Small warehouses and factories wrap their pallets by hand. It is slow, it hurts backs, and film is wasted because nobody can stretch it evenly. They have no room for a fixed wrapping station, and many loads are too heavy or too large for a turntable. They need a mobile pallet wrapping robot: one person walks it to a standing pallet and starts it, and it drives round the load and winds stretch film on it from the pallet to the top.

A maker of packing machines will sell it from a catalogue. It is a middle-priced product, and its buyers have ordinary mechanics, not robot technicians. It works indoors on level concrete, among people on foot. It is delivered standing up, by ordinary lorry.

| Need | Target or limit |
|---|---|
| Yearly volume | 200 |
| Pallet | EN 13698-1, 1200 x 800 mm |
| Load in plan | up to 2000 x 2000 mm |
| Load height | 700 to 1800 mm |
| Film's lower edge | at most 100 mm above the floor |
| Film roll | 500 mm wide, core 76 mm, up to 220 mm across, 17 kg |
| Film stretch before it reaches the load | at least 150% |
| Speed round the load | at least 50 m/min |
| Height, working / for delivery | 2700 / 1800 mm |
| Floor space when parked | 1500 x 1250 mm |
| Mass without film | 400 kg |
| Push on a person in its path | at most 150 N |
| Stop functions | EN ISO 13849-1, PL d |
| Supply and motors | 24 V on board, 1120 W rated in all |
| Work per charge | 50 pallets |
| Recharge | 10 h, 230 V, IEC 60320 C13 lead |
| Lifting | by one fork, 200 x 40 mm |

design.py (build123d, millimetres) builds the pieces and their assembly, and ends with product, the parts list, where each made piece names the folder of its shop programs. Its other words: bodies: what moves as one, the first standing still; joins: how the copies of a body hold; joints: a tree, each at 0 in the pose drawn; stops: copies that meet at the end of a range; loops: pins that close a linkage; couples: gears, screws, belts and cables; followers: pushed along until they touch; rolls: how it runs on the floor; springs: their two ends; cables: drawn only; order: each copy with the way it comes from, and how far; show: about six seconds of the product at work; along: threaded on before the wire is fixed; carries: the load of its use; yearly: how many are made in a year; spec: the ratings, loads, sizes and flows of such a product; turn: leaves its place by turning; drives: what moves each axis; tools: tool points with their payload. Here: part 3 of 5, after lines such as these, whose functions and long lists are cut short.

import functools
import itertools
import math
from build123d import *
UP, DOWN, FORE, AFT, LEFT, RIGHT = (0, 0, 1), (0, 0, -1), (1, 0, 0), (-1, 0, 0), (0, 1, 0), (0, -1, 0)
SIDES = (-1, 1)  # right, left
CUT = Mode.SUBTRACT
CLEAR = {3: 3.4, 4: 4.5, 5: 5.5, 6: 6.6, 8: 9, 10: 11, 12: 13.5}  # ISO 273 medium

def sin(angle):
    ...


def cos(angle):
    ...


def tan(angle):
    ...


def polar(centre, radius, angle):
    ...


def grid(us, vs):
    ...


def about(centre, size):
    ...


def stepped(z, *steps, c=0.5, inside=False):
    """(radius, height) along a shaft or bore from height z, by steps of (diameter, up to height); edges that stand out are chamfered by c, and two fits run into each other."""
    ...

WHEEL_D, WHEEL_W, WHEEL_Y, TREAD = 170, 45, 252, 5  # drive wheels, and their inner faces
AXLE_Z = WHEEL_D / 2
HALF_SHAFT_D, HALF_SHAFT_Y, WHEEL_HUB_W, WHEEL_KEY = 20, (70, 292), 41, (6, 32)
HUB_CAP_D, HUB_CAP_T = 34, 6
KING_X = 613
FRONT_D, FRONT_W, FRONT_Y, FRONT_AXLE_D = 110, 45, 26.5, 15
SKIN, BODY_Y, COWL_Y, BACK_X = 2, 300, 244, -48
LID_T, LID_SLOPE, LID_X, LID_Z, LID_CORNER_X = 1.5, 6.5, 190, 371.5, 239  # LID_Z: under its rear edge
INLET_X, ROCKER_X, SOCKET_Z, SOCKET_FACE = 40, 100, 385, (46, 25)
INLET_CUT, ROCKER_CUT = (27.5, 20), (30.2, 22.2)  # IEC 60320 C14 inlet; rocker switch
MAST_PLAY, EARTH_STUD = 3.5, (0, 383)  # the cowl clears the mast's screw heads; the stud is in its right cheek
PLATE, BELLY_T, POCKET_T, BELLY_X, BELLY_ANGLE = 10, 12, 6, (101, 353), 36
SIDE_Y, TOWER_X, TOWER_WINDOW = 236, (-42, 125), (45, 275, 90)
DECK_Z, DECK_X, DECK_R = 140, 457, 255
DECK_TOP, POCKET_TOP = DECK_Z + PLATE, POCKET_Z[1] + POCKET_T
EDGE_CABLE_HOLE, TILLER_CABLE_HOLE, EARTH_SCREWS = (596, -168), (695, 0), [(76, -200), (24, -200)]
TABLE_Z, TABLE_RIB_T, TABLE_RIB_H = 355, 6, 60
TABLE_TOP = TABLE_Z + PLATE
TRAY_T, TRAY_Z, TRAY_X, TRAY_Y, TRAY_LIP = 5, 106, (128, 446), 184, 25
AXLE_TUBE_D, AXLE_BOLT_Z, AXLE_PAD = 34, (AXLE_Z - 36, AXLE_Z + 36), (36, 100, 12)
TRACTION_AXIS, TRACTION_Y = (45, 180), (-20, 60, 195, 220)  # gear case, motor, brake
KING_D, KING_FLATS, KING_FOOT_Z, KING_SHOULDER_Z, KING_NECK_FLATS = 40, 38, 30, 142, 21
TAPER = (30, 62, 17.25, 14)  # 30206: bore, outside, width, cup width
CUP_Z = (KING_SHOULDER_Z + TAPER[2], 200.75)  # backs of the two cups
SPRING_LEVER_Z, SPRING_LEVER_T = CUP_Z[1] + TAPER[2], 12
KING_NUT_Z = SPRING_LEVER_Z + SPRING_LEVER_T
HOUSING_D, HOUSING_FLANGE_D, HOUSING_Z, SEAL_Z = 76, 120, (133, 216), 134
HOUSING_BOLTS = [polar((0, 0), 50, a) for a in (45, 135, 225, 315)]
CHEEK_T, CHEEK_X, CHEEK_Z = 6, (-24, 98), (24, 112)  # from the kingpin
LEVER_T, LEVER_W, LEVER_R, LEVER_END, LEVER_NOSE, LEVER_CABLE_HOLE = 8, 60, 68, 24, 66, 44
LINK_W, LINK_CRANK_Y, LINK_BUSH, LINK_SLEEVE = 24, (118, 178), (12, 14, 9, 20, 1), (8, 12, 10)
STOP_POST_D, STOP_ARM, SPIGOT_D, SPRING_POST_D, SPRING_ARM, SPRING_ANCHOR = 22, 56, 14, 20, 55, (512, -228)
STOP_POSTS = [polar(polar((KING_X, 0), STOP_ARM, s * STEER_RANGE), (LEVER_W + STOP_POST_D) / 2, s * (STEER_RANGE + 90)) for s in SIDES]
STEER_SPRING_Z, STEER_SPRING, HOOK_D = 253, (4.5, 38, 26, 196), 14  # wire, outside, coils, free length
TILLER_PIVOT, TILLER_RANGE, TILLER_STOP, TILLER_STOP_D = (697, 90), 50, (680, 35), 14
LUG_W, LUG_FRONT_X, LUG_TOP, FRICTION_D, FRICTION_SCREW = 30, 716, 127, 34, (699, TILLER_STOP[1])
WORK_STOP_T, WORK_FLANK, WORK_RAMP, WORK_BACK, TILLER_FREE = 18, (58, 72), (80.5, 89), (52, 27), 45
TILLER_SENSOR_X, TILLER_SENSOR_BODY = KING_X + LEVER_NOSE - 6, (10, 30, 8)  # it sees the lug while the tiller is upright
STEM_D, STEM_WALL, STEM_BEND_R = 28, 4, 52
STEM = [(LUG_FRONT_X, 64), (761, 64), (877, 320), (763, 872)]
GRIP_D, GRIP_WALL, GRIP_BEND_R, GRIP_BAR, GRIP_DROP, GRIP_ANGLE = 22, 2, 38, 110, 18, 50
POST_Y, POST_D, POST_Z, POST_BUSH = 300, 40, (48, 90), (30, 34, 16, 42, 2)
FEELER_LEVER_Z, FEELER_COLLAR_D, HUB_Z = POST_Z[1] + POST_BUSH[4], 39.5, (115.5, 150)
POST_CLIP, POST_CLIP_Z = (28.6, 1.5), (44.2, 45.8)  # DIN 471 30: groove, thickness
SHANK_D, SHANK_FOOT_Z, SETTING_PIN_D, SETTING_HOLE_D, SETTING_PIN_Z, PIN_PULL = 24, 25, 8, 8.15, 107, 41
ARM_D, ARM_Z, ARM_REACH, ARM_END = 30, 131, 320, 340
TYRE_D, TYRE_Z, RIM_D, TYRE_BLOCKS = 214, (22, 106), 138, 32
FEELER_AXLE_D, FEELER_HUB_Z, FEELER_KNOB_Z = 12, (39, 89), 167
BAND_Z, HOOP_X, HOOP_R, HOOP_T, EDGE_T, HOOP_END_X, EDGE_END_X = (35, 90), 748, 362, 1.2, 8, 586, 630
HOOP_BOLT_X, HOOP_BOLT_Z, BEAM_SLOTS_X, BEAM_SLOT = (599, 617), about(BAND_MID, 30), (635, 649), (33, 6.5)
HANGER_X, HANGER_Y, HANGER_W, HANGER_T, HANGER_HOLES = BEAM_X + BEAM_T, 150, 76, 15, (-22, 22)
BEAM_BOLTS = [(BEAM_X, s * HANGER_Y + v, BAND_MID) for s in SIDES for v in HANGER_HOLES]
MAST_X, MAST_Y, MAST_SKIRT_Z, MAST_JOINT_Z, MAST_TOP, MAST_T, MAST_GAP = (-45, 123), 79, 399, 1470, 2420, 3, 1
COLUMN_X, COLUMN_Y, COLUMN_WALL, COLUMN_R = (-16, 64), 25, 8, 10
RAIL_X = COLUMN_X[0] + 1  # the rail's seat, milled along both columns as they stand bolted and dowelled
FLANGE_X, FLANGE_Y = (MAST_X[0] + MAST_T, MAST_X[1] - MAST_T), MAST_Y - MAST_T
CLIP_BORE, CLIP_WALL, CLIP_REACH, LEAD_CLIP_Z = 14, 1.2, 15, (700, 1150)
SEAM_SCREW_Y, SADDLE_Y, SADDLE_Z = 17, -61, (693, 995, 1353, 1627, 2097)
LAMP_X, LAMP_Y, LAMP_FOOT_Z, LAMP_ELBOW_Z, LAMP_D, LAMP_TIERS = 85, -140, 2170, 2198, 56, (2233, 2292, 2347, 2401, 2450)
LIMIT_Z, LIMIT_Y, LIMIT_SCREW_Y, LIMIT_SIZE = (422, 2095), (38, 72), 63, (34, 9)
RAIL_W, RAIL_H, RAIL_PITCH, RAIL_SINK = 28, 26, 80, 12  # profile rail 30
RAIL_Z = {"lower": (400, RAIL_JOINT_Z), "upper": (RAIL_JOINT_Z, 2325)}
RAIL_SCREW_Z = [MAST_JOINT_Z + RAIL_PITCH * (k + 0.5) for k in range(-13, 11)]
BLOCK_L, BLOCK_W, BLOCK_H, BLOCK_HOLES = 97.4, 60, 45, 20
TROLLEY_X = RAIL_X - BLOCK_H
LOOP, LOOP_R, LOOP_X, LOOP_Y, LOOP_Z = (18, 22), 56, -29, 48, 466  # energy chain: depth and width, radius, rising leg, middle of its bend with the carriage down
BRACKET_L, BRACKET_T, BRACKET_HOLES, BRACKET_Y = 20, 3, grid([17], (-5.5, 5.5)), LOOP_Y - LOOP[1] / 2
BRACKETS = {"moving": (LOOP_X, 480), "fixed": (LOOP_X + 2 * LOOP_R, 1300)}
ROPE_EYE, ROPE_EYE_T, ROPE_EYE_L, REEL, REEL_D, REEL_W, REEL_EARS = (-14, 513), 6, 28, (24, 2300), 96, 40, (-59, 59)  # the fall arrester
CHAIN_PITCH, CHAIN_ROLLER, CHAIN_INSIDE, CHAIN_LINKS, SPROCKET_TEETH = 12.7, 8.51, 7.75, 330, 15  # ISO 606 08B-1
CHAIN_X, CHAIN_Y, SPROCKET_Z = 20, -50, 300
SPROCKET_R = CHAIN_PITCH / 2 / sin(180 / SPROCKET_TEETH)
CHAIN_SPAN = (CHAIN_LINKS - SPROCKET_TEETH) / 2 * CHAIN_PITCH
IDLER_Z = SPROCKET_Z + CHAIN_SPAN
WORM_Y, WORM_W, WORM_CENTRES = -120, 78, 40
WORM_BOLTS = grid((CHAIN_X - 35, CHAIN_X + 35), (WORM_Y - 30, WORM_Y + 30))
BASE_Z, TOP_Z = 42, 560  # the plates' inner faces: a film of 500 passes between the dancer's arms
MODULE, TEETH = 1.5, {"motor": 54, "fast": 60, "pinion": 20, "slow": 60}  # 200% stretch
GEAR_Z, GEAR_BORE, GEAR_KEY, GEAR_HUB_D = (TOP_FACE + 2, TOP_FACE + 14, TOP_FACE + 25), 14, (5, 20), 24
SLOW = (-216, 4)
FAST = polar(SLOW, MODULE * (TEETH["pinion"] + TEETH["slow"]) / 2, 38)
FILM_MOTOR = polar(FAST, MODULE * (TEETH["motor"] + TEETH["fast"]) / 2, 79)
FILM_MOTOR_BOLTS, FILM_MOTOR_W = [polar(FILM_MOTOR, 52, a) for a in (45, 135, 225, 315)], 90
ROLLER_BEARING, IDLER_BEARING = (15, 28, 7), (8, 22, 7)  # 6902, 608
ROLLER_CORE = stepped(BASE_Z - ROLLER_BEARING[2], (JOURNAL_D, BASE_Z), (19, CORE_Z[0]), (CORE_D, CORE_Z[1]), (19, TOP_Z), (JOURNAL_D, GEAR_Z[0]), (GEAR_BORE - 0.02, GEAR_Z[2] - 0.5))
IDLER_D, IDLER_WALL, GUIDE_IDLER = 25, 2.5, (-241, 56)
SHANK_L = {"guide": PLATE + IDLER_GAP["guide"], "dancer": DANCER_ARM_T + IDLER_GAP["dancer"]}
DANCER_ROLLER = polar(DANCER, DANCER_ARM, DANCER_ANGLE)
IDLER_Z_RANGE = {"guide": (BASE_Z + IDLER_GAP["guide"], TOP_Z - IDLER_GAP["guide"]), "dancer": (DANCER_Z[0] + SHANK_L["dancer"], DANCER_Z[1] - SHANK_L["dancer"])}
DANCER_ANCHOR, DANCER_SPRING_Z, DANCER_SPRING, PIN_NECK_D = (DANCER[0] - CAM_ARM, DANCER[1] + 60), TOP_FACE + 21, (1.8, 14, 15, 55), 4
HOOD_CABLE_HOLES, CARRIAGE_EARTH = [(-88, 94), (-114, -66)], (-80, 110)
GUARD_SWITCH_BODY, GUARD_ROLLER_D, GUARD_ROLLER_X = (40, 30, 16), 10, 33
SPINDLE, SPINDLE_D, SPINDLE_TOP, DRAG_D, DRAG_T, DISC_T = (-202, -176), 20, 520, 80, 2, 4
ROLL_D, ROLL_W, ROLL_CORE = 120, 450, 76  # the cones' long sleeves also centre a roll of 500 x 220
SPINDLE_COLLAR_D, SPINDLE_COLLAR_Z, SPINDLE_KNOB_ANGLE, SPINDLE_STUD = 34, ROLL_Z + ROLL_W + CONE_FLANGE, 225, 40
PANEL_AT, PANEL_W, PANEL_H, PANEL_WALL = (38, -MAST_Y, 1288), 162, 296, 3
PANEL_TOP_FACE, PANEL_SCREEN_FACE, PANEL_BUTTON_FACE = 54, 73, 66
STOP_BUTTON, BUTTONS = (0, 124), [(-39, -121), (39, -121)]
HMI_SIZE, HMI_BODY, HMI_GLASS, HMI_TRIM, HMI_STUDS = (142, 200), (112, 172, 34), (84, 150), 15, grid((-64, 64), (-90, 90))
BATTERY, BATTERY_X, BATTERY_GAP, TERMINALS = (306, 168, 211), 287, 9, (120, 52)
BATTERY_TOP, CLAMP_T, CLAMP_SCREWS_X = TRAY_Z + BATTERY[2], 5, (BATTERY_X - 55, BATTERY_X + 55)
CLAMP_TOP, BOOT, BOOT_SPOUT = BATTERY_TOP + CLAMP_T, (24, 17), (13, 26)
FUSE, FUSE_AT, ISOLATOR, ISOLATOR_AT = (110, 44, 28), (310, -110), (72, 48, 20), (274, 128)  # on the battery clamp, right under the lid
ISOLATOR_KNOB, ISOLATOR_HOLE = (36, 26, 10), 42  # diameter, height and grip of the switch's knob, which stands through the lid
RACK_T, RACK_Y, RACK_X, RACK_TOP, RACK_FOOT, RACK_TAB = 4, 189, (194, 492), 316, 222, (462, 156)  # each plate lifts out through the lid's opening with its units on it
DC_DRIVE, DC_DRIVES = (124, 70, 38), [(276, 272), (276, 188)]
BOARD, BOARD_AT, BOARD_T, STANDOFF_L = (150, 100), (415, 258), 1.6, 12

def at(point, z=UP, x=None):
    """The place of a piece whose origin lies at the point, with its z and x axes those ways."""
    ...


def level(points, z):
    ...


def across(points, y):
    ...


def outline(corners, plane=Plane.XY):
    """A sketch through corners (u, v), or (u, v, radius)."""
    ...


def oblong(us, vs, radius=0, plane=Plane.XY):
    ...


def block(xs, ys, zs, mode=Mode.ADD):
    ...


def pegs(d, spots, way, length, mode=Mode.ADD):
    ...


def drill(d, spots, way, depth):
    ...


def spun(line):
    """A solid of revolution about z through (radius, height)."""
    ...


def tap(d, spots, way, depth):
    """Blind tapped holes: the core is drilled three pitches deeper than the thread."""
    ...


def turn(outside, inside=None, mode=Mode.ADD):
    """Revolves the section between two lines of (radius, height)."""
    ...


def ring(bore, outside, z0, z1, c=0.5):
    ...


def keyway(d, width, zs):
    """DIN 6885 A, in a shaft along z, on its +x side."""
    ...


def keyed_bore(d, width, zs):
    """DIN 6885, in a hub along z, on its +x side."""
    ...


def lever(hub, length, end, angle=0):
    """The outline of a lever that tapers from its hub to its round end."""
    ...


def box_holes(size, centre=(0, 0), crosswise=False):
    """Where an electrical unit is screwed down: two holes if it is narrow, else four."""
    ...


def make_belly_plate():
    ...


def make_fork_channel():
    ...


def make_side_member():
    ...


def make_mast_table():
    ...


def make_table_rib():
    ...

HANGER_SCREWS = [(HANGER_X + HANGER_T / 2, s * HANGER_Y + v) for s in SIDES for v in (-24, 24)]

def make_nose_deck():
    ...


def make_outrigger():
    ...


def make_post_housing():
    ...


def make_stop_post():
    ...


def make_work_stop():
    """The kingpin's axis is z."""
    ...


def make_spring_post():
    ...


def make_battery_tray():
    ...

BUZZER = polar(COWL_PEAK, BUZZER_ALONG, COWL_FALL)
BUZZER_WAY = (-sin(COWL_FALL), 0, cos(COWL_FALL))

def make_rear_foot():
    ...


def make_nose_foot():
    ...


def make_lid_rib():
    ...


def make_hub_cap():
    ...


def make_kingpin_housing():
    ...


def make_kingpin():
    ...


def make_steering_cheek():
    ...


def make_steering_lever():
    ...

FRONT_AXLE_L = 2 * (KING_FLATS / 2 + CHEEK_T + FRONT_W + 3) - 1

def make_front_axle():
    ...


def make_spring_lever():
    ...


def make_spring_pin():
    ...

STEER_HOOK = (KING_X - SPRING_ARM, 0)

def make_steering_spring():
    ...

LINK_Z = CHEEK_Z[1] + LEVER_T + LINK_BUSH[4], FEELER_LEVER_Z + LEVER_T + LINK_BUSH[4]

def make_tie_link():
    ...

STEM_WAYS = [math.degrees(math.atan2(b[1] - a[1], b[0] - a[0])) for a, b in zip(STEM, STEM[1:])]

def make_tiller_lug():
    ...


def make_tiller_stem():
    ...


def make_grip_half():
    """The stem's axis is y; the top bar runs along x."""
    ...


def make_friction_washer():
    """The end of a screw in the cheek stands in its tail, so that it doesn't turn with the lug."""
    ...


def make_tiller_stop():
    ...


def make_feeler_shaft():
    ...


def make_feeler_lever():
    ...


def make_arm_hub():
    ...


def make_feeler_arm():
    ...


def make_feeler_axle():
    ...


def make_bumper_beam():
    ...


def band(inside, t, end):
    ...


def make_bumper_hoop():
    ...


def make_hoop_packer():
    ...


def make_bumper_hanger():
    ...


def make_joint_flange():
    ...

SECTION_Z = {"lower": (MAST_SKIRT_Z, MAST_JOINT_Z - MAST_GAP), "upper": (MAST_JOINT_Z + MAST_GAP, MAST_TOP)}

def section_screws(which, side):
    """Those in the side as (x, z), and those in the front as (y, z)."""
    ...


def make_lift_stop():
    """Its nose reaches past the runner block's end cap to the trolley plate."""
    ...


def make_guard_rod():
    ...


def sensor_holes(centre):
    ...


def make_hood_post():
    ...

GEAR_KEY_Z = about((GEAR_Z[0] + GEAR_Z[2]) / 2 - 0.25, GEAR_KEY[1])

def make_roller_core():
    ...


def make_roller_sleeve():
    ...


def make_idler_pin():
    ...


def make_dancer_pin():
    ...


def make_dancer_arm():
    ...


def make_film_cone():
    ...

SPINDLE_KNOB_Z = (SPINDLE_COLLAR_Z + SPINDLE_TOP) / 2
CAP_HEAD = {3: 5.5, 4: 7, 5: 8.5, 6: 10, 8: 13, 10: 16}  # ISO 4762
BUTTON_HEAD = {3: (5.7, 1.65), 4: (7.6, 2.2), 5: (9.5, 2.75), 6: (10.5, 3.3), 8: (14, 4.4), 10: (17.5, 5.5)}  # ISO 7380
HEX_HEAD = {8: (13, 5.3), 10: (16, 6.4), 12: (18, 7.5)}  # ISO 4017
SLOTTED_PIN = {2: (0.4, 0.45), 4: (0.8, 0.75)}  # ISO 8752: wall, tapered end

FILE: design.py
KNOB_D, KNOB_H, KNOB_HUB = 40, 26, (14, 13)  # DIN 6336


def hexagon(flats, z0, z1, mode=Mode.ADD):
    with BuildSketch(Plane.XY.offset(z0)) as section:
        RegularPolygon(flats / 2, 6, major_radius=False)
    extrude(section.sketch, z1 - z0, UP, mode=mode)


def shank(d, length):
    return [(d / 2 - 0.6, -length), (d / 2, 0.6 - length), (d / 2, 0)]


@functools.cache
def make_cap_screw(d, length):
    head = CAP_HEAD[d] / 2
    with BuildPart() as screw:
        turn([*shank(d, length), (head, 0), (head, 0.9 * d), (head - 0.1 * d, d)])
        hexagon(0.78 * d, 0.45 * d, d, CUT)
    return screw.part


@functools.cache
def make_button_screw(d, length):
    head, height = BUTTON_HEAD[d]
    with BuildPart() as screw:
        with BuildSketch(Plane.XZ):
            with BuildLine():
                Polyline((0.22 * head, height), (0, height), (0, -length), *shank(d, length), (head / 2, 0), (head / 2, 0.15 * height))
                RadiusArc((head / 2, 0.15 * height), (0.22 * head, height), -0.6 * head)
            make_face()
        revolve(axis=Axis.Z)
        hexagon(0.6 * d, 0.35 * height, height, CUT)
    return screw.part


@functools.cache
def make_countersunk_screw(d, length):
    with BuildPart() as screw:
        turn([*shank(d, length)[:2], (d / 2, -0.62 * d), (1.12 * d, 0)])
        hexagon(0.6 * d, -0.45 * d, 0, CUT)
    return screw.part


@functools.cache
def make_hex_bolt(d, length):
    with BuildPart() as bolt:
        turn(shank(d, length))
        hexagon(HEX_HEAD[d][0], 0, HEX_HEAD[d][1])
    return bolt.part


@functools.cache
def make_set_screw(d, length):
    with BuildPart() as screw:
        turn(shank(d, length))
        hexagon(d / 2, -0.39 * length, 0, CUT)
    return screw.part


def make_threaded_rod(d, length):
    with BuildPart() as rod:
        turn(stepped(-length, (d, 0)))
    return rod.part


def make_necked_pin(length):
    with BuildPart() as pin:
        turn(stepped(0, (6, length - 5.2), (PIN_NECK_D, length - 2.8), (6, length), c=0.3))
    return pin.part


def make_grommet():
    with BuildPart() as grommet:
        turn(stepped(-MAST_T - 2, (25, -MAST_T), (20, 0), (25, 2), c=0), stepped(-MAST_T - 2, (15, 2), c=0, inside=True))
        for d, radius in ((25, 0.8), (15, 0.4)):
            fillet(grommet.edges().filter_by(GeomType.CIRCLE).filter_by(lambda edge: abs(2 * edge.radius - d) < 0.01), radius)
    return grommet.part


def make_ring_terminal():
    with BuildPart() as lug:
        pegs(9.5, [(0, 0, 0)], UP, 0.8)
        block((-14, 0), about(0, 4), (0, 0.8))
        pegs(4.8, [(-7, 0, 2.5)], AFT, 7)
        drill(5.3, [(0, 0, 0)], UP, 0.8)
    return lug.part


@functools.cache
def make_nut(d, flats, height, collar=0):
    with BuildPart() as nut:
        hexagon(flats, 0, height)
        pegs(0.94 * flats, [(0, 0, 0)], UP, height + collar)
        drill(d, [(0, 0, 0)], UP, height + collar)
    return nut.part


@functools.cache
def make_ring(bore, outside, width, c=0):
    """A washer, a sleeve, or one ring of a ball bearing."""
    with BuildPart() as part:
        ring(bore, outside, 0, width, c)
    return part.part


@functools.cache
def make_dowel(d, length):
    with BuildPart() as pin:
        turn(stepped(0, (d, length), c=d / 10))
    return pin.part


@functools.cache
def make_slotted_pin(d, length):
    wall, taper = SLOTTED_PIN[d]
    with BuildPart() as pin:
        with Locations((0, 0, -length / 2)):
            Cylinder(d / 2, length)
            chamfer(pin.edges().filter_by(GeomType.CIRCLE), taper, wall / 2)
            Cylinder(d / 2 - wall, length, mode=CUT)
        block(about(0, 0.12 * d), (-d, 0), (-length, 0), CUT)
    return pin.part


def make_weld_stud():
    with BuildPart() as stud:
        turn([(3.25, 0), (3.25, 0.75), (3, 1), (2.25, 1), (2.25, 2), (2.5, 2), (2.5, 11.5), (2, 12)])
    return stud.part


@functools.cache
def make_key(width, length):
    """It lies along z; its floor is on x = 0."""
    with BuildPart() as key:
        with BuildSketch(Plane.YZ):
            SlotOverall(length, width, rotation=90)
        extrude(amount=width)
    return key.part


@functools.cache
def make_flanged_bush(bore, outside, length, flange, t):
    with BuildPart() as bush:
        turn(stepped(t - length, (outside, 0), (flange, t), c=0.3), [(bore / 2 + 0.02, t - length), (bore / 2 + 0.02, t)])
    return bush.part


def make_clinch_nut():
    with BuildPart() as nut:
        turn(stepped(-0.9, (6.4, 0), (8.7, 2), c=0), [(2.5, -0.9), (2.5, 2)])
    return nut.part


def make_e_clip():
    with BuildPart() as clip:
        ring(10, 20, 0, 1.2, 0)
        extrude(outline([(0, -4.2), (3, -4.2), (11, -7), (11, 7), (3, 4.2), (0, 4.2)]), 1.2, UP, mode=CUT)
    return clip.part


def make_circlip():
    groove, lug, back, gap = POST_CLIP[0] / 2, 5, 3.5, 4.2
    with BuildPart() as clip:
        with BuildSketch():
            with Locations((0, 0.2 * back)):
                Circle(groove + 0.8 * back)
            add(oblong(about(0, gap + 8), (-2 * groove, 0)))
            Circle(groove + lug, mode=Mode.INTERSECT)
            Circle(groove, mode=CUT)
            add(oblong(about(0, gap), (-2 * groove, 0)), mode=CUT)
            with Locations(*grid(about(0, gap + 4), [-groove - lug / 2])):
                Circle(1, mode=CUT)
        extrude(amount=POST_CLIP[1])
    return clip.part


def make_setting_pin():
    """Its shoulder bears on z = 0."""
    with BuildPart() as pin:
        turn(stepped(-48.5, (SETTING_PIN_D, 0), (12, 2.5), (SETTING_PIN_D, 11.5), c=0.8))
        for s in SIDES:
            block((2 * s, 9 * s), about(0, 12), (2.5, 11.5), CUT)
        drill(2.8, [(-2, 0, 8.6)], FORE, 4)
    return pin.part


def make_pull_ring():
    with BuildPart() as pull:
        with Locations((0, 0, 20.2)):
            Torus(11.6, 0.9, rotation=(90, 0, 0))
    return pull.part


def make_cable_clip():
    """Its screw lies on the z axis, and the cable runs along y."""
    eye = [(CLIP_REACH, -5, CLIP_BORE / 2 + CLIP_WALL)]
    with BuildPart() as clip:
        block((-5, CLIP_REACH), about(0, 10), (0, 2 * CLIP_WALL))
        pegs(CLIP_BORE + 2 * CLIP_WALL, eye, LEFT, 10)
        drill(CLIP_BORE, eye, LEFT, 10)
        drill(4.4, [(0, 0, 0)], UP, 2 * CLIP_WALL)
    return clip.part


def make_star_knob():
    with BuildPart() as knob:
        with BuildSketch(Plane.XY.offset(KNOB_HUB[1])) as star:
            Circle(KNOB_D / 2)
            with PolarLocations(0.56 * KNOB_D, 7):
                Circle(0.15 * KNOB_D, mode=CUT)
            fillet(star.vertices(), 0.06 * KNOB_D)
        extrude(amount=KNOB_H - KNOB_HUB[1])
        with Locations((0, 0, KNOB_H - 0.9 * KNOB_D)):
            Sphere(0.9 * KNOB_D, mode=Mode.INTERSECT)
        pegs(KNOB_HUB[0], [(0, 0, 0)], UP, KNOB_HUB[1])
        drill(8, [(0, 0, 0)], UP, 14)
    return knob.part


def make_knob_stud(length):
    with BuildPart() as stud:
        turn([*shank(8, length)[:2], (4, 14)])
    return stud.part


def make_taper_cup():
    _, outside, _, width = TAPER
    with BuildPart() as cup:
        turn(stepped(0, (outside, width), c=1), [(24.75, 0), (24.75 + width * tan(14), width)])
    return cup.part


def make_taper_cone():
    bore, _, width, _ = TAPER
    with BuildPart() as cone:
        turn([(19, 1.25), (19, 3), *[(24.7 + z * tan(14), z) for z in (3, 14.5)], (21, 15.5), (21, width)], stepped(1.25, (bore, width), c=1, inside=True))
    return cone.part


def make_shaft_seal():
    with BuildPart() as seal:
        turn([(TAPER[1] / 2, 0), (TAPER[1] / 2, 7), (29, 7), (29, 2), (23, 2), (23, 6)], [(KING_D / 2 + 1, 0), (KING_D / 2, 5), (KING_D / 2 + 1, 6)])
    return seal.part


# Bought units: wheels


def make_tread(d, width):
    with BuildPart() as tread:
        turn(stepped(0, (d, width), c=2.5), [(d / 2 - TREAD, 0), (d / 2 - TREAD, width)])
    return tread.part


def wheel_centre(d, width, hub_d, hub_w):
    rim, web = d / 2 - TREAD, about(width / 2, 12)
    turn([(hub_d / 2, 0), (hub_d / 2 + 2, web[0]), (rim - 9, web[0]), (rim - 5, 0), (rim, 0), (rim, width), (rim - 5, width), (rim - 9, web[1]), (hub_d / 2 + 2, web[1]), (hub_d / 2, hub_w)])


def make_drive_wheel():
    with BuildPart() as wheel:
        wheel_centre(WHEEL_D, WHEEL_W, 44, WHEEL_HUB_W)
        with BuildSketch(Plane.XY.offset(6)):
            with PolarLocations(WHEEL_D / 4 + 4, 3, 100):
                Rectangle(WHEEL_D / 2 - 26, 9)
        extrude(amount=WHEEL_HUB_W - 8)
        keyed_bore(HALF_SHAFT_D, WHEEL_KEY[0], (0, WHEEL_W))
    return wheel.part


def make_front_wheel():
    with BuildPart() as wheel:
        wheel_centre(FRONT_D, FRONT_W, 44, FRONT_W)
        drill(20.2, [(0, 0, 0)], UP, FRONT_W)
    return wheel.part


TYRE_W = TYRE_Z[1] - TYRE_Z[0]


def make_feeler_tyre():
    crown, row, groove = TYRE_D / 2, TYRE_W / 4, 4
    with BuildPart() as tyre:
        revolve(outline([(RIM_D / 2, 8), (RIM_D / 2 + 10, 0, 12), (crown, 0, 13), (crown, TYRE_W, 13), (RIM_D / 2 + 10, TYRE_W, 12), (RIM_D / 2, TYRE_W - 8)], Plane.XZ), Axis.Z)
        for k in (1, 2, 3):
            turn([(crown + 1, z) for z in about(k * row, 3)], [(crown - groove, z) for z in about(k * row, 3)], CUT)
        cuts = [Rot(0, 0, 360 * (n + k % 2 / 2) / TYRE_BLOCKS) * Pos(crown - groove + 0.5, -2.5, k * row) for k in range(4) for n in range(TYRE_BLOCKS)]
        add([place * Solid.make_box(groove, 5, row) for place in cuts], mode=CUT)
    return tyre.part


def make_feeler_rim():
    (low, high), edge, mid = (z - TYRE_Z[0] for z in FEELER_HUB_Z), RIM_D / 2, TYRE_W / 2
    with BuildPart() as rim:
        turn([(18, low + 0.5), (18, mid - 6), (edge - 16, mid - 6), (edge - 3, 6), (edge, 6), (edge, TYRE_W - 6), (edge - 3, TYRE_W - 6), (edge - 16, mid + 6), (18, mid + 6), (18, high - 0.5)],
             [(8.1, low + 0.5), (8.1, high - 0.5)])
    return rim.part


# Bought units: drives

HALF_SHAFT_BODY_D, AXLE_PAD_Y = 25, SIDE_Y - PLATE
WHEEL_KEY_Y = WHEEL_Y + 20


def make_transaxle():
    axle, motor = (0, AXLE_Z), TRACTION_AXIS
    reach, way = math.dist(axle, motor), math.degrees(math.atan2(motor[1] - AXLE_Z, motor[0]))
    with BuildPart() as case:
        extrude(at((0, TRACTION_Y[1], AXLE_Z), RIGHT) * lever(84, reach, 104, way), TRACTION_Y[1] - TRACTION_Y[0], RIGHT)
        pegs(76, across([axle], -HALF_SHAFT_Y[0]), LEFT, 2 * HALF_SHAFT_Y[0])  # differential
        pegs(AXLE_TUBE_D, across([axle], 4 - WHEEL_Y), LEFT, 2 * WHEEL_Y - 8)
        pegs(96, across([motor], TRACTION_Y[1]), LEFT, TRACTION_Y[2] - TRACTION_Y[1])
        pegs(84, across([motor], TRACTION_Y[2]), LEFT, TRACTION_Y[3] - TRACTION_Y[2])  # brake
        for s in SIDES:
            block(about(0, AXLE_PAD[0]), (s * (AXLE_PAD_Y - AXLE_PAD[2]), s * AXLE_PAD_Y), about(AXLE_Z, AXLE_PAD[1]))
            drill(10, across(grid([0], AXLE_BOLT_Z), s * AXLE_PAD_Y), (0, -s, 0), AXLE_PAD[2])
            drill(HALF_SHAFT_BODY_D + 0.1, across([axle], s * (HALF_SHAFT_Y[0] - 0.2)), (0, s, 0), WHEEL_Y)
    return case.part


def make_half_shaft():
    with BuildPart() as shaft:
        turn(stepped(HALF_SHAFT_Y[0], (HALF_SHAFT_BODY_D, WHEEL_Y), (HALF_SHAFT_D - 0.02, HALF_SHAFT_Y[1])))
        keyway(HALF_SHAFT_D, WHEEL_KEY[0], about(WHEEL_KEY_Y, WHEEL_KEY[1]))
        tap(8, [(0, 0, HALF_SHAFT_Y[1])], DOWN, 18)
    return shaft.part


SPROCKET_T, SPROCKET_L, SPROCKET_OD, SPROCKET_HUB, SPROCKET_BORE, SPROCKET_KEY = 7.2, 28, 66.2, 45, 20, (6, 25)
SPROCKET_BACK, LIFT_MOTOR_X, LIFT_MOTOR_Z = SPROCKET_L - SPROCKET_T / 2, CHAIN_X + WORM_CENTRES, (60, 250)


def make_lift_motor():
    with BuildPart() as unit:
        extrude(oblong((CHAIN_X - 50, LIFT_MOTOR_X + 31), (LIFT_MOTOR_Z[1], TABLE_Z), 8, Plane.XZ.offset(-WORM_Y - WORM_W / 2)), WORM_W, RIGHT)
        with Locations((LIFT_MOTOR_X, WORM_Y, 0)):
            add(spun([(0, LIFT_MOTOR_Z[0]), *stepped(LIFT_MOTOR_Z[0], (56, 82), (80, 230), (60, LIFT_MOTOR_Z[1]), c=2), (0, LIFT_MOTOR_Z[1])]))
        drill(25.1, [(CHAIN_X, WORM_Y - 30.2, SPROCKET_Z)], LEFT, WORM_W)
        tap(6, level(WORM_BOLTS, TABLE_Z), DOWN, 14)
    return unit.part


def make_lift_shaft():
    """It lies as its sprocket does, with z toward the gear box."""
    with BuildPart() as shaft:
        turn(stepped(-6, (SPROCKET_BORE - 0.02, SPROCKET_BACK), (25, CHAIN_Y - WORM_Y + 30)))
        keyway(SPROCKET_BORE, SPROCKET_KEY[0], about(10, SPROCKET_KEY[1]))
    return shaft.part


def sprocket_teeth():
    """ISO 606 form, with a gap on +x."""
    seat, flank, half = 0.505 * CHAIN_ROLLER, 0.12 * CHAIN_ROLLER * (SPROCKET_TEETH + 2), 70 - 45 / SPROCKET_TEETH
    root, side, tip = SPROCKET_OD / 2 - CHAIN_PITCH / 2, 0.13 * CHAIN_PITCH, SPROCKET_OD / 2
    end, centre = polar((SPROCKET_R, 0), seat, 180 - half), polar((SPROCKET_R, 0), seat + flank, 180 - half)
    middle, crest = (polar(centre, flank, a - half) for a in (9, 18))
    turn([(root, -SPROCKET_T / 2), (tip, side - SPROCKET_T / 2), (tip, SPROCKET_T / 2 - side), (root, SPROCKET_T / 2)])
    with BuildSketch() as gap:
        with BuildLine():
            ThreePointArc((SPROCKET_R - seat, 0), polar((SPROCKET_R, 0), seat, 180 - half / 2), end)
            ThreePointArc(end, middle, crest)
            Polyline(crest, (tip + 1, crest[1]), (tip + 1, 0))
            mirror(about=Plane.XZ)
        make_face()
    for k in range(SPROCKET_TEETH):
        extrude(Rot(0, 0, 360 * k / SPROCKET_TEETH) * gap.sketch, SPROCKET_T / 2, both=True, mode=CUT)


def make_drive_sprocket():
    with BuildPart() as sprocket:
        sprocket_teeth()
        pegs(SPROCKET_HUB, [(0, 0, 0)], UP, SPROCKET_BACK)
        keyed_bore(SPROCKET_BORE, SPROCKET_KEY[0], (-SPROCKET_T, SPROCKET_L))
        drill(6, [(0, 0, SPROCKET_L / 2)], LEFT, SPROCKET_HUB)
    return sprocket.part


IDLER_SPROCKET_W = 18


def make_idler_sprocket():
    with BuildPart() as sprocket:
        sprocket_teeth()
        pegs(40, [(0, 0, -6)], UP, 12)
        drill(18.1, [(0, 0, -6)], UP, 12)
    return sprocket.part

def chain_links():
    """Where each link lies: x runs up the mast from the drive sprocket."""
    run, pins = CHAIN_SPAN / CHAIN_PITCH, []
    for k in range(CHAIN_LINKS):
        back, s = divmod(k, CHAIN_LINKS / 2)
        x, y = (s * CHAIN_PITCH, SPROCKET_R) if s < run else polar((CHAIN_SPAN, 0), SPROCKET_R, 90 - (s - run) * 360 / SPROCKET_TEETH)
        pins.append(Vector(CHAIN_SPAN - x, -y) if back else Vector(x, y))
    return [Location((p + q) / 2, (0, 0, math.degrees(math.atan2(q.Y - p.Y, q.X - p.X)))) for p, q in zip(pins, pins[1:] + pins[:1])]


def chain_link(inside, outside, pin):
    with BuildPart() as link:
        with BuildSketch(Plane.XY.offset(inside / 2), Plane.XY.offset(-outside / 2)):
            SlotCenterToCenter(CHAIN_PITCH, 11.8)
        extrude(amount=(outside - inside) / 2)
        pegs(pin, level(grid(about(0, CHAIN_PITCH), [0]), -outside / 2), UP, outside)
    return link.part.solid()


def make_lift_chain():
    links = chain_link(CHAIN_INSIDE, 11.3, CHAIN_ROLLER), chain_link(11.5, 14.5, 4.45)
    with BuildPart() as chain:
        add([links[k % 2].moved(place) for k, place in enumerate(chain_links())])
    return chain.part


def rail_section(play):
    back, top, half, waist = RAIL_X, RAIL_X - RAIL_H - play, RAIL_W / 2 + play, 10.25 + play
    side = [(back, half), (back - 7, half), (back - 10, waist), (back - 15, waist), (back - 18, half), (top + 3, half), (top, half - 3)]
    return outline(side + [(x, -y) for x, y in side[::-1]])


def make_rail(which):
    z0, z1 = RAIL_Z[which]
    holes = [(RAIL_X - RAIL_H, 0, z) for z in RAIL_SCREW_Z if z0 < z < z1]
    with BuildPart() as rail:
        extrude(Pos(0, 0, z0) * rail_section(0), z1 - z0, UP)
        drill(CLEAR[8], holes, FORE, RAIL_H)
        drill(14, holes, FORE, RAIL_SINK)
    return rail.part


def make_runner_block():
    with BuildPart() as runner:
        block((TROLLEY_X, RAIL_X - 6), about(0, BLOCK_W), about(0, 70))
        block((TROLLEY_X + 1, RAIL_X - 6), about(0, BLOCK_W - 1), about(0, BLOCK_L))  # end caps with their seals
        extrude(rail_section(0.05), BLOCK_L, both=True, mode=CUT)
        tap(8, [(TROLLEY_X, y, z) for y, z in grid(about(0, 2 * BLOCK_HOLES), about(0, 2 * BLOCK_HOLES))], FORE, 10)
    return runner.part


def make_chain_bracket():
    """The energy chain's end: it lies on z = 0, and the cables run along y."""
    depth, width = LOOP
    with BuildPart() as bracket:
        block(about(0, depth), about(0, BRACKET_L), (0, width))
        block((0, BRACKET_HOLES[0][0] + 6), about(0, BRACKET_L), (0, BRACKET_T))
        block(about(0, depth - 2 * BRACKET_T), about(0, BRACKET_L), (BRACKET_T, width - BRACKET_T), CUT)
        drill(CLEAR[4], level(BRACKET_HOLES, 0), UP, BRACKET_T)
    return bracket.part


def make_fall_arrester():
    """A sprung reel whose pawls lock when the rope runs out fast; it lies on z = 0, with its ears along y."""
    with BuildPart() as reel:
        turn(stepped(0, (REEL_D, REEL_W), c=3))
        extrude(oblong(about(0, 30), (REEL_EARS[0] - 10, REEL_EARS[1] + 10), 8), 5, UP)
        pegs(14, [(ROPE_EYE[0] - REEL[0], 0, BRACKET_Y + ROPE_EYE_T / 2 - COLUMN_Y)], LEFT, REEL_D / 2)  # the rope's outlet
        drill(CLEAR[8], level(grid([0], REEL_EARS), 0), UP, 5)
    return reel.part


def make_rope_eye():
    with BuildPart() as eye:
        ring(8.2, 18, 0, ROPE_EYE_T, 0)
        block(about(0, ROPE_EYE_T), (-ROPE_EYE_L, -7), (0, ROPE_EYE_T))
    return eye.part


FILM_MOTOR_Z = (TOP_Z - 200, TOP_Z - 66)


def make_film_motor():
    with BuildPart() as unit:
        extrude(oblong(about(0, FILM_MOTOR_W), about(0, FILM_MOTOR_W), 7, Plane.XY.offset(FILM_MOTOR_Z[1])), TOP_Z - FILM_MOTOR_Z[1], UP)
        turn(stepped(FILM_MOTOR_Z[0], (FILM_MOTOR_W - 2, TOP_Z), (32, TOP_Z + 4), c=1))
        drill(18.1, [(0, 0, TOP_Z - 40.2)], UP, 50)
        tap(6, [(x - FILM_MOTOR[0], y - FILM_MOTOR[1], TOP_Z) for x, y in FILM_MOTOR_BOLTS], DOWN, 14)
    return unit.part


def make_film_motor_shaft():
    with BuildPart() as shaft:
        turn(stepped(TOP_Z - 40, (18, GEAR_Z[0]), (GEAR_BORE - 0.02, ROLLER_CORE[-1][1])))
        keyway(GEAR_BORE, GEAR_KEY[0], GEAR_KEY_Z)
        tap(5, [(0, 0, ROLLER_CORE[-1][1])], DOWN, 13)
    return shaft.part


def make_film_roll():
    with BuildPart() as roll:
        ring(ROLL_CORE, ROLL_D, 0, ROLL_W, 1)
    return roll.part


# Bought units: electrics

UNIT_FLANGE, TERMINAL_H = 2, 14
POLE_X, POLE_Y, POLE_Z = about(BATTERY_X, 2 * TERMINALS[0]), (BATTERY[1] + BATTERY_GAP) / 2 + TERMINALS[1], BATTERY_TOP + TERMINAL_H - 5
LIMIT_BODY, CAM_SENSOR_BODY, PHOTOCELL_BODY = (LIMIT_Y[1] - LIMIT_Y[0], *LIMIT_SIZE), (20, 34, 11), (20, 32, 24)


def make_battery():
    with BuildPart() as battery:
        extrude(oblong(about(0, BATTERY[0]), about(0, BATTERY[1]), 8), BATTERY[2], UP)
        chamfer(battery.faces().sort_by(Axis.Z)[-1].edges() + battery.faces().sort_by(Axis.Z)[0].edges(), 3)
        for x in (-TERMINALS[0], TERMINALS[0]):
            pegs(18, [(x, TERMINALS[1], BATTERY[2])], UP, TERMINAL_H - 6)
            with Locations((x, TERMINALS[1], BATTERY[2] + TERMINAL_H - 3)):
                Cylinder(7, 6)  # M8 terminal bolt
    return battery.part


def make_terminal_boot():
    """It grips the pole; the cable leaves along x."""
    spout = [(0, 0, POLE_Z - BATTERY_TOP)]
    with BuildPart() as boot:
        turn(stepped(0, BOOT, c=1.5))
        pegs(BOOT_SPOUT[0], spout, FORE, BOOT_SPOUT[1])
        drill(17.6, [(0, 0, 0)], UP, TERMINAL_H + 1)
        drill(9, spout, FORE, BOOT_SPOUT[1])
    return boot.part


def make_electrical_unit(size, fins=0):
    """A case on a flange that is screwed down at both ends."""
    length, width, height = size
    with BuildPart() as unit:
        block(about(0, length), about(0, width), (0, UNIT_FLANGE))
        extrude(oblong(about(0, length - 24), about(0, width), 3), height, UP)
        for k in range(fins):
            block(about((k - (fins - 1) / 2) * 9, 5), about(0, width), (height - 8, height), CUT)
        drill(CLEAR[4], level(box_holes(size), 0), UP, UNIT_FLANGE)
    return unit.part


def make_sensor(size, offset=0, screw=4):
    """A block that is screwed down through two holes."""
    with BuildPart() as sensor:
        extrude(oblong(about(0, size[0]), about(0, size[1]), 2), size[2], UP)
        drill(CLEAR[screw], level(sensor_holes((offset, 0)), 0), UP, size[2])
    return sensor.part


def make_isolator_knob():
    d, height, grip = ISOLATOR_KNOB
    with BuildPart() as knob:
        pegs(d, [(0, 0, ISOLATOR[2])], UP, height)
        extrude(oblong(about(0, d - 2), about(0, 9), 4, Plane.XY.offset(ISOLATOR[2] + height)), grip, UP)
    return knob.part


def make_guard_plunger():
    length, _, height = GUARD_SWITCH_BODY
    with BuildPart() as plunger:
        pegs(9, [(length / 2, 0, height / 2)], FORE, GUARD_ROLLER_X - length / 2)
        pegs(GUARD_ROLLER_D, [(GUARD_ROLLER_X, -2, height / 2)], LEFT, 4)
    return plunger.part


def make_safety_edge():
    with BuildPart() as edge:
        extrude(band(HOOP_R, EDGE_T, EDGE_END_X), BAND_Z[1] - BAND_Z[0], UP)
    return edge.part


def snap_in(cut, depth):
    """A body behind a panel of 2, with a barb on a spring arm at each end."""
    end = cut[0] / 2 - 0.2
    extrude(oblong((-end, end), about(0, cut[1] - 0.4), 1.3), depth, DOWN)
    for s in SIDES:
        extrude(outline([(s * end, -SKIN - 0.1), (s * (end + 0.7), -SKIN - 0.1), (s * end, -SKIN - 7)], Plane.XZ), 4, both=True)
    extrude(oblong(about(0, SOCKET_FACE[0]), about(0, SOCKET_FACE[1]), 9), 3, UP)


def make_charging_inlet():
    pins = [(-7, -2), (7, -2), (0, 2)]
    with BuildPart() as inlet:
        snap_in(INLET_CUT, 16)
        extrude(outline([(-12.3, -8.3), (12.3, -8.3), (12.3, 3.3), (7.3, 8.3), (-7.3, 8.3), (-12.3, 3.3)], Plane.XY.offset(3)), 16.5, DOWN, mode=CUT)  # IEC 60320 C14
        for x, y in pins:
            block(about(x, 2), about(y, 4), (-24, 1.5))
    return inlet.part


def make_main_switch():
    with BuildPart() as housing:
        snap_in(ROCKER_CUT, 17)
        block(about(0, 26), about(0, 18), (0, 3), CUT)
        for x, y in grid((0, 10), (-5.5, 5.5)):
            block(about(x, 0.8), about(y, 6.3), (-26, -17))
    return housing.part


def make_rocker():
    with BuildPart() as rocker:
        extrude(outline([(-13, 0), (13, 0), (13, 8), (0, 4.5), (-13, 3.5)], Plane.XZ), 9, both=True)
    return rocker.part


def make_panel_device(bezel, depth, recess=0):
    """What stands in a panel hole of 22.3: a bezel, a thread M22 x 1.5, and the contacts behind it."""
    with BuildPart() as device:
        turn(stepped(-depth, (19, -14), (22, 0), (29.5, bezel), c=1))
        if recess:
            drill(22.5, [(0, 0, bezel)], DOWN, recess)
    return device.part


def make_stop_button_head():
    with BuildPart() as head:
        revolve(outline([(0, 11), (9, 11), (9, 20), (15, 20, 1), (15, 37, 6), (0, 39)], Plane.XZ), Axis.Z)
    return head.part


def make_button_cap():
    with BuildPart() as cap:
        turn(stepped(5, (22.5, 11.5), c=0.8))
    return cap.part


def make_touch_panel():
    with BuildPart() as unit:
        extrude(oblong(about(0, HMI_SIZE[0]), about(0, HMI_SIZE[1]), 4), 3, UP)
        block(about(0, HMI_BODY[0]), about(0, HMI_BODY[1]), (-HMI_BODY[2], 0))
        block(about(0, HMI_GLASS[0]), about(0, HMI_GLASS[1]), (1.5, 3), CUT)
        for s in SIDES:
            block((s * (HMI_SIZE[0] / 2 - HMI_TRIM), s * HMI_SIZE[0]), about(0, HMI_SIZE[1]), (1.5, 3), CUT)
        pegs(4, level(HMI_STUDS, 0), DOWN, 10)
    return unit.part


def make_touch_glass():
    with BuildPart() as glass:
        block(about(0, HMI_GLASS[0]), about(0, HMI_GLASS[1]), (1.5, 2.8))
    return glass.part


def make_touch_panel_grip():
    with BuildPart() as grip:
        extrude(oblong((HMI_SIZE[0] / 2 - HMI_TRIM, HMI_SIZE[0] / 2), about(0, HMI_SIZE[1]), 4, Plane.XY.offset(1.5)), 3, UP)
    return grip.part


def make_lamp_bracket():
    """The mast's face is y = 0; the lamp's axis lies on x = 0."""
    out, rise, top = LAMP_Y + MAST_Y, LAMP_ELBOW_Z - LAMP_FOOT_Z, LAMP_TIERS[0] - LAMP_FOOT_Z
    arm = Vector(0, out + 14, rise)
    with BuildPart() as bracket:
        add(at((0, 0, 0), RIGHT) * spun([(0, -12), (11, -12), (11, 0), (23, 0), (23, 5), (17, 16), (0, 24)]))
        pegs(26, [(0, -14, 0)], arm, arm.length)
        with Locations((0, out, rise)):
            Sphere(21)
        with Locations((0, out, 0)):
            add(spun([(0, rise), (14, rise), (14, top - 12), (LAMP_D / 2 - 4, top), (0, top)]))
    return bracket.part


def make_lamp_tier(k):
    with BuildPart() as tier:
        turn(stepped(LAMP_TIERS[k], (LAMP_D, LAMP_TIERS[k + 1]), c=1.5))
    return tier.part


def make_jog_switch():
    with BuildPart() as switch:
        turn(stepped(-30, (STEM_D - 2 * STEM_WALL + 0.6, 0), (STEM_D, 4)))
        extrude(outline([(-11, 4), (11, 4), (11, 10), (0, 6.5), (-11, 10)], Plane.XZ), 7, both=True)
    return switch.part


# Places


def upright(y, x=0, z=0):
    """For a plate drawn in side view: its first face lies on y, and it is thick toward the right."""
    return at((x, y, z), RIGHT)


def meshing(angle, teeth, toward, other):
    """How far a gear is turned to mesh with one that is turned by angle and sees it toward that way."""
    return toward + 180 + ((toward - angle) * teeth - 180) / other


def heading(a, b):
    return math.degrees(math.atan2(b[1] - a[1], b[0] - a[0]))


KING, POST, FEELER = (KING_X, 0), (KING_X, POST_Y), (KING_X, POST_Y + ARM_REACH)
CHEEK_Y, SLEEVE_L = KING_FLATS / 2 + CHEEK_T, FRONT_W + 3
LID_WAY, LID_ALONG = (sin(LID_SLOPE), 0, cos(LID_SLOPE)), (cos(LID_SLOPE), 0, -sin(LID_SLOPE))
LID = at((LID_X, 0, LID_Z), LID_WAY, LID_ALONG)
STEM_WAY = (cos(STEM_WAYS[-1]), 0, sin(STEM_WAYS[-1]))
GRIP = across([polar(STEM[-1], -GRIP_DROP, STEM_WAYS[-1])], 0)[0]
DRIVE_SPROCKET, IDLER_SPROCKET = (CHAIN_X, CHAIN_Y, SPROCKET_Z), (CHAIN_X, CHAIN_Y, IDLER_Z)
PANEL = at(PANEL_AT, RIGHT)
SHAFTS = {"fast": Pos(*FAST), "slow": Pos(*SLOW) * Rot(0, 0, meshing(0, TEETH["pinion"], heading(FAST, SLOW), TEETH["slow"])),
          "motor": Pos(*FILM_MOTOR) * Rot(0, 0, meshing(0, TEETH["fast"], heading(FAST, FILM_MOTOR), TEETH["motor"]))}
ROLLERS = [SHAFTS["fast"], SHAFTS["slow"]]
ROLLER_BEARINGS = [Pos(*centre, z) for z in (BASE_Z - ROLLER_BEARING[2], TOP_Z) for centre in (FAST, SLOW)]
IDLER_BEARINGS = [Pos(*centre, z) for centre, (z0, z1) in zip((GUIDE_IDLER, DANCER_ROLLER), IDLER_Z_RANGE.values()) for z in (z0, z1 - IDLER_BEARING[2])]
PIN_PLACES = {which: [at((*centre, z0 - SHANK_L[which]), UP), at((*centre, z1 + SHANK_L[which]), DOWN)] for centre, (which, (z0, z1)) in zip((GUIDE_IDLER, DANCER_ROLLER), IDLER_Z_RANGE.items())}
SETTING_PIN = at((KING_X + FEELER_COLLAR_D / 2, POST_Y, SETTING_PIN_Z), FORE, LEFT)
FRICTION_WAY = (Vector(across([FRICTION_SCREW], 0)[0]) - Vector(across([TILLER_PIVOT], 0)[0])).normalized()
TILLER_SENSOR = at((TILLER_SENSOR_X, 0, CHEEK_Z[1]), DOWN)
BRACKET_PLACES = {which: at((x, BRACKET_Y, z), LEFT, way) for (which, (x, z)), way in zip(BRACKETS.items(), (FORE, AFT))}
REEL_PLACE, EYE_PLACE = at((REEL[0], COLUMN_Y, REEL[1]), LEFT), at((ROPE_EYE[0], BRACKET_Y, ROPE_EYE[1]), LEFT)
BOOTS = [at((x, s * POLE_Y, BATTERY_TOP), UP, way) for s in SIDES for x, way in zip(POLE_X, ((0, -s, 0), AFT))]
STEER_SPRING_WAY = (Vector(SPRING_ANCHOR) - Vector(STEER_HOOK)).normalized()
KNOB_WAY = (cos(SPINDLE_KNOB_ANGLE), sin(SPINDLE_KNOB_ANGLE), 0)
KNOBS = [at((KING_X, FEELER[1] + FEELER_AXLE_D / 2 - 0.025 + 20, ARM_Z), LEFT), at((*polar(SPINDLE, SPINDLE_D / 2 + SPINDLE_STUD, SPINDLE_KNOB_ANGLE), SPINDLE_KNOB_Z), KNOB_WAY, UP), Pos(*FEELER, FEELER_KNOB_Z)]
SIDE_SCREWS = {side: [spot for which in SECTION_Z for spot in across(section_screws(which, side)[0], side * MAST_Y)] for side in SIDES}
FRONT_SCREWS = [(MAST_X[1], y, z) for which in SECTION_Z for side in SIDES for y, z in section_screws(which, side)[1]]
RAIL_SCREWS = [(RAIL_X - RAIL_H + RAIL_SINK, 0, z) for z in RAIL_SCREW_Z]
LIMITS = [at((MAST_X[0], sum(LIMIT_Y) / 2, z), AFT, LEFT) for z in LIMIT_Z]
LIMIT_OFFSET = LIMIT_SCREW_Y - sum(LIMIT_Y) / 2
BUZZER_AT = at(across([BUZZER], 0)[0], BUZZER_WAY, LEFT)
ON_PANEL = [PANEL * Pos(*STOP_BUTTON, PANEL_TOP_FACE), *[PANEL * Pos(*spot, PANEL_BUTTON_FACE) for spot in BUTTONS]]
SCREEN = PANEL * Pos(0, 0, PANEL_SCREEN_FACE)
EARTH_STUD_AT = at((EARTH_STUD[0], SKIN - COWL_Y, EARTH_STUD[1]), LEFT)
EARTH_LUGS = [*[Pos(*spot, TABLE_TOP) for spot in EARTH_SCREWS], at((*CARRIAGE_EARTH, TOP_Z), DOWN), EARTH_STUD_AT * Pos(0, 0, 1)]
BOARD_Y = RACK_T - RACK_Y - STANDOFF_L


def on_rack(side, centre, out=0):
    return at((centre[0], side * (RACK_Y + out), centre[1]), (0, side, 0))


if __name__ == "__main__":
    side_member, stop_post, rear_foot, nose_foot, battery = make_side_member(), make_stop_post(), make_rear_foot(), make_nose_foot(), make_battery()
    half_shaft, drive_wheel, drive_tread, hub_cap = make_half_shaft(), make_drive_wheel(), make_tread(WHEEL_D, WHEEL_W), make_hub_cap()
    cheek, front_wheel, front_tread, cup, cone = make_steering_cheek(), make_front_wheel(), make_tread(FRONT_D, FRONT_W), make_taper_cup(), make_taper_cone()
    grip, friction_washer, hanger, packer = make_grip_half(), make_friction_washer(), make_bumper_hanger(), make_hoop_packer()
    table_rib, lid_rib, boot, guard_rod, e_clip = make_table_rib(), make_lid_rib(), make_terminal_boot(), make_guard_rod(), make_e_clip()
    joint_flange, lift_stop, runner, clip, limit = make_joint_flange(), make_lift_stop(), make_runner_block(), make_cable_clip(), make_sensor(LIMIT_BODY, LIMIT_OFFSET, 3)
    roller_core, sleeve, dancer_pin, chain_bracket = make_roller_core(), make_roller_sleeve(), make_dancer_pin(), make_chain_bracket()
    idler_pin, dancer_arm, hood_post, film_cone, knob = make_idler_pin(), make_dancer_arm(), make_hood_post(), make_film_cone(), make_star_knob()
    dc_drive, button, button_cap, panel_grip, clinch_nut = make_electrical_unit(DC_DRIVE, 9), make_panel_device(11, 47, 6), make_button_cap(), make_touch_panel_grip(), make_clinch_nut()
    large_washer, panel_nut, earth_lug, cable_bush = make_ring(8.4, 24, 2), make_nut(22, 27, 3), make_ring_terminal(), make_flanged_bush(10.5, 14, 5.5, 17, 1.5)
    outward = lambda s, y=0, x=0, z=AXLE_Z: at((x, s * y, z), (0, s, 0))
    bearing_seats = [at((*KING, z), way) for z, way in zip(CUP_Z, (DOWN, UP))]
    link_pins = [Pos(KING_X - LEVER_R, y, z) for y, z in zip((0, POST_Y), LINK_Z)]
    clips = [at((FLANGE_X[1], SADDLE_Y, z), AFT, LEFT) for z in SADDLE_Z]
    column_clips = [at((COLUMN_X[1], 0, z), FORE, LEFT) for z in LEAD_CLIP_Z]
    assembly = Compound(children=[
        # chassis
        Pos() * make_belly_plate(),  # Belly plate-1
        Pos() * make_fork_channel(),  # Fork channel-1
        *[upright(y) * side_member for y in (PLATE - SIDE_Y, SIDE_Y)],  # Side member
        Pos(0, 0, TABLE_Z) * make_mast_table(),  # Mast table-1
        *[at((x, 0, TABLE_Z), FORE, LEFT) * table_rib for x in (TOWER_X[0], TOWER_X[1] - TABLE_RIB_T)],  # Table rib
        Pos(0, 0, DECK_Z) * make_nose_deck(),  # Nose deck-1
        at((KING_X - PLATE / 2, 0, 0), FORE, LEFT) * make_outrigger(),  # Outrigger-1
        Pos(*POST) * make_post_housing(),  # Post housing-1
        *[Pos(*spot) * stop_post for spot in STOP_POSTS],  # Stop post
        Pos(*KING, DECK_Z - WORK_STOP_T) * make_work_stop(),  # Work stop-1
        Pos(*SPRING_ANCHOR) * make_spring_post(),  # Spring post-1
        Pos() * make_battery_tray(),  # Battery tray-1
        *[at((x, 0, TRAY_Z - TRAY_T), DOWN) * make_nut(8, 14, 6.5) for x in CLAMP_SCREWS_X],  # Weld nut
        # traction
        Pos() * make_transaxle(),  # Transaxle-1
        *[outward(s) * half_shaft for s in SIDES],  # Half shaft
        *[outward(s, SIDE_Y, 0, z) * make_hex_bolt(10, 20) for s in SIDES for z in AXLE_BOLT_Z],  # Axle bolt
        *[outward(s, WHEEL_KEY_Y, HALF_SHAFT_D / 2 - 3.5) * make_key(*WHEEL_KEY) for s in SIDES],  # Wheel key
        *[outward(s, WHEEL_Y) * drive_wheel for s in SIDES],  # Drive wheel
        *[outward(s, WHEEL_Y) * drive_tread for s in SIDES],  # Drive tread
        *[outward(s, WHEEL_Y + WHEEL_HUB_W) * hub_cap for s in SIDES],  # Hub cap
        *[outward(s, WHEEL_Y + WHEEL_HUB_W + HUB_CAP_T) * make_countersunk_screw(8, 20) for s in SIDES],  # Hub screw
        # steering
        Pos(*KING) * make_kingpin_housing(),  # Kingpin housing-1
        *[Pos(KING_X + x, y, DECK_TOP + PLATE) * make_cap_screw(8, 20) for x, y in HOUSING_BOLTS],  # Housing screw
        *[seat * cup for seat in bearing_seats],  # Kingpin cup
        *[seat * cone for seat in bearing_seats],  # Kingpin cone
        Pos(*KING, SEAL_Z) * make_shaft_seal(),  # Kingpin seal-1
        Pos(*KING) * make_kingpin(),  # Kingpin-1
        *[upright(y, KING_X) * cheek for y in (CHEEK_T - CHEEK_Y, CHEEK_Y)],  # Steering cheek
        Pos(*KING, CHEEK_Z[1]) * make_steering_lever(),  # Steering lever-1
        Pos(KING_X + LEVER_CABLE_HOLE, 0, CHEEK_Z[1] + LEVER_T) * make_flanged_bush(12, 16, 9.5, 19, 1.5),  # Steering cable bush-1
        Pos(*KING, SPRING_LEVER_Z) * make_spring_lever(),  # Spring lever-1
        Pos(*STEER_HOOK) * make_spring_pin(),  # Spring pin-1
        *[Pos(*KING, KING_NUT_Z + z) * make_nut(20, 30, 10) for z in (0, 10)],  # Kingpin nut
        at((*STEER_HOOK, STEER_SPRING_Z), STEER_SPRING_WAY, STEER_SPRING_WAY.cross(Vector(UP))) * Pos(0, 0, -(HOOK_D + STEER_SPRING[0]) / 2) * make_steering_spring(),  # Steering spring-1
        upright(FRONT_AXLE_L / 2, KING_X, FRONT_D / 2) * make_front_axle(),  # Front axle-1
        *[outward(s, CHEEK_Y, KING_X, FRONT_D / 2) * make_ring(FRONT_AXLE_D, 20, SLEEVE_L, 0.3) for s in SIDES],  # Front wheel sleeve
        *[outward(s, FRONT_Y, KING_X, FRONT_D / 2) * front_wheel for s in SIDES],  # Front wheel
        *[outward(s, FRONT_Y, KING_X, FRONT_D / 2) * front_tread for s in SIDES],  # Front tread
        *[outward(s, CHEEK_Y + SLEEVE_L, KING_X, FRONT_D / 2) * large_washer for s in SIDES],  # Axle washer
        *[outward(s, CHEEK_Y + SLEEVE_L + 2, KING_X, FRONT_D / 2) * make_button_screw(8, 16) for s in SIDES],  # Axle screw
        Pos(KING_X - LEVER_R, 0) * make_tie_link(),  # Tie link-1
        *[pin * Rot(180, 0, 0) * make_flanged_bush(*LINK_BUSH) for pin in link_pins],  # Link bush
        *[pin * Pos(0, 0, -LINK_BUSH[4]) * make_ring(*LINK_SLEEVE, 0.3) for pin in link_pins],  # Link sleeve
        *[pin * Pos(0, 0, LINK_SLEEVE[2] - LINK_BUSH[4]) * make_ring(8.4, 16, 1.6) for pin in link_pins],  # Link washer
        *[pin * Pos(0, 0, LINK_SLEEVE[2] - LINK_BUSH[4] + 1.6) * make_button_screw(8, 20) for pin in link_pins],  # Link screw
        # tiller
        upright(LUG_W / 2) * make_tiller_lug(),  # Tiller lug-1
        at((KING_X + LEVER_NOSE, 0, STEM[0][1]), AFT) * cable_bush,  # Tiller cable bush-1
        Pos() * make_tiller_stem(),  # Tiller stem-1
        *[at(GRIP, (s * STEM_WAY[2], 0, -s * STEM_WAY[0]), (0, s, 0)) * grip for s in SIDES],  # Grip half
        at(across(STEM, 0)[-1], STEM_WAY, LEFT) * make_jog_switch(),  # Jog switch-1
        *[at(across([TILLER_PIVOT], s * LUG_W / 2)[0], (0, s, 0), FRICTION_WAY) * friction_washer for s in SIDES],  # Friction washer
        *[outward(s, CHEEK_Y, *FRICTION_SCREW) * make_button_screw(8, 10) for s in SIDES],  # Friction washer screw
        outward(-1, CHEEK_Y, *TILLER_PIVOT) * make_hex_bolt(10, 65),  # Hinge bolt-1
        outward(1, CHEEK_Y, *TILLER_PIVOT) * make_nut(10, 16, 8.4, 3),  # Hinge nut-1
        upright(KING_FLATS / 2, *TILLER_STOP) * make_tiller_stop(),  # Tiller stop-1
        *[outward(s, CHEEK_Y, *TILLER_STOP) * make_button_screw(8, 20) for s in SIDES],  # Tiller stop screw
        TILLER_SENSOR * make_sensor(TILLER_SENSOR_BODY, screw=3),  # Tiller sensor-1
        *[TILLER_SENSOR * Pos(*hole, TILLER_SENSOR_BODY[2]) * make_button_screw(3, 12) for hole in sensor_holes((0, 0))],  # Tiller sensor screw
        # feeler
        *[at((*POST, z), way) * make_flanged_bush(*POST_BUSH) for z, way in zip(POST_Z, (DOWN, UP))],  # Post bush
        Pos(*POST) * make_feeler_shaft(),  # Feeler shaft-1
        Pos(*POST, FEELER_LEVER_Z) * make_feeler_lever(),  # Feeler lever-1
        Pos(*POST, POST_CLIP_Z[0]) * make_circlip(),  # Post circlip-1
        Pos(*POST) * make_arm_hub(),  # Arm hub-1
        Pos(*POST, ARM_Z) * make_feeler_arm(),  # Feeler arm-1
        SETTING_PIN * make_setting_pin(),  # Setting pin-1
        SETTING_PIN * make_pull_ring(),  # Pull ring-1
        Pos(*FEELER) * make_feeler_axle(),  # Feeler axle-1
        Pos(*FEELER, FEELER_HUB_Z[0]) * make_ring(FEELER_AXLE_D, 16, FEELER_HUB_Z[1] - FEELER_HUB_Z[0], 0.3),  # Feeler sleeve-1
        Pos(*FEELER, TYRE_Z[0]) * make_feeler_rim(),  # Feeler rim-1
        Pos(*FEELER, TYRE_Z[0]) * make_feeler_tyre(),  # Feeler tyre-1
        Pos(*FEELER, FEELER_HUB_Z[1] + 0.2) * e_clip,  # Feeler clip-1
        KNOBS[0] * knob,  # Clamp knob-1
        KNOBS[0] * make_knob_stud(20),  # Clamp stud-1
        KNOBS[2] * knob,  # Feeler knob-1
        # bumper
        *[at((HANGER_X + (1 - s) / 2 * HANGER_T, s * HANGER_Y, 0), (s, 0, 0), (0, s, 0)) * hanger for s in SIDES],  # Bumper hanger
        *[Pos(*spot, DECK_TOP) * make_cap_screw(8, 25) for spot in HANGER_SCREWS],  # Hanger screw
        Pos() * make_bumper_beam(),  # Bumper beam-1
        *[at(spot, AFT) * make_hex_bolt(10, 20) for spot in BEAM_BOLTS],  # Beam bolt
        Pos() * make_bumper_hoop(),  # Bumper hoop-1
        Pos() * make_safety_edge(),  # Safety edge-1

        *[outward(s, HOOP_R, sum(HOOP_BOLT_X) / 2, z) * packer for s in SIDES for z in HOOP_BOLT_Z],  # Hoop packer
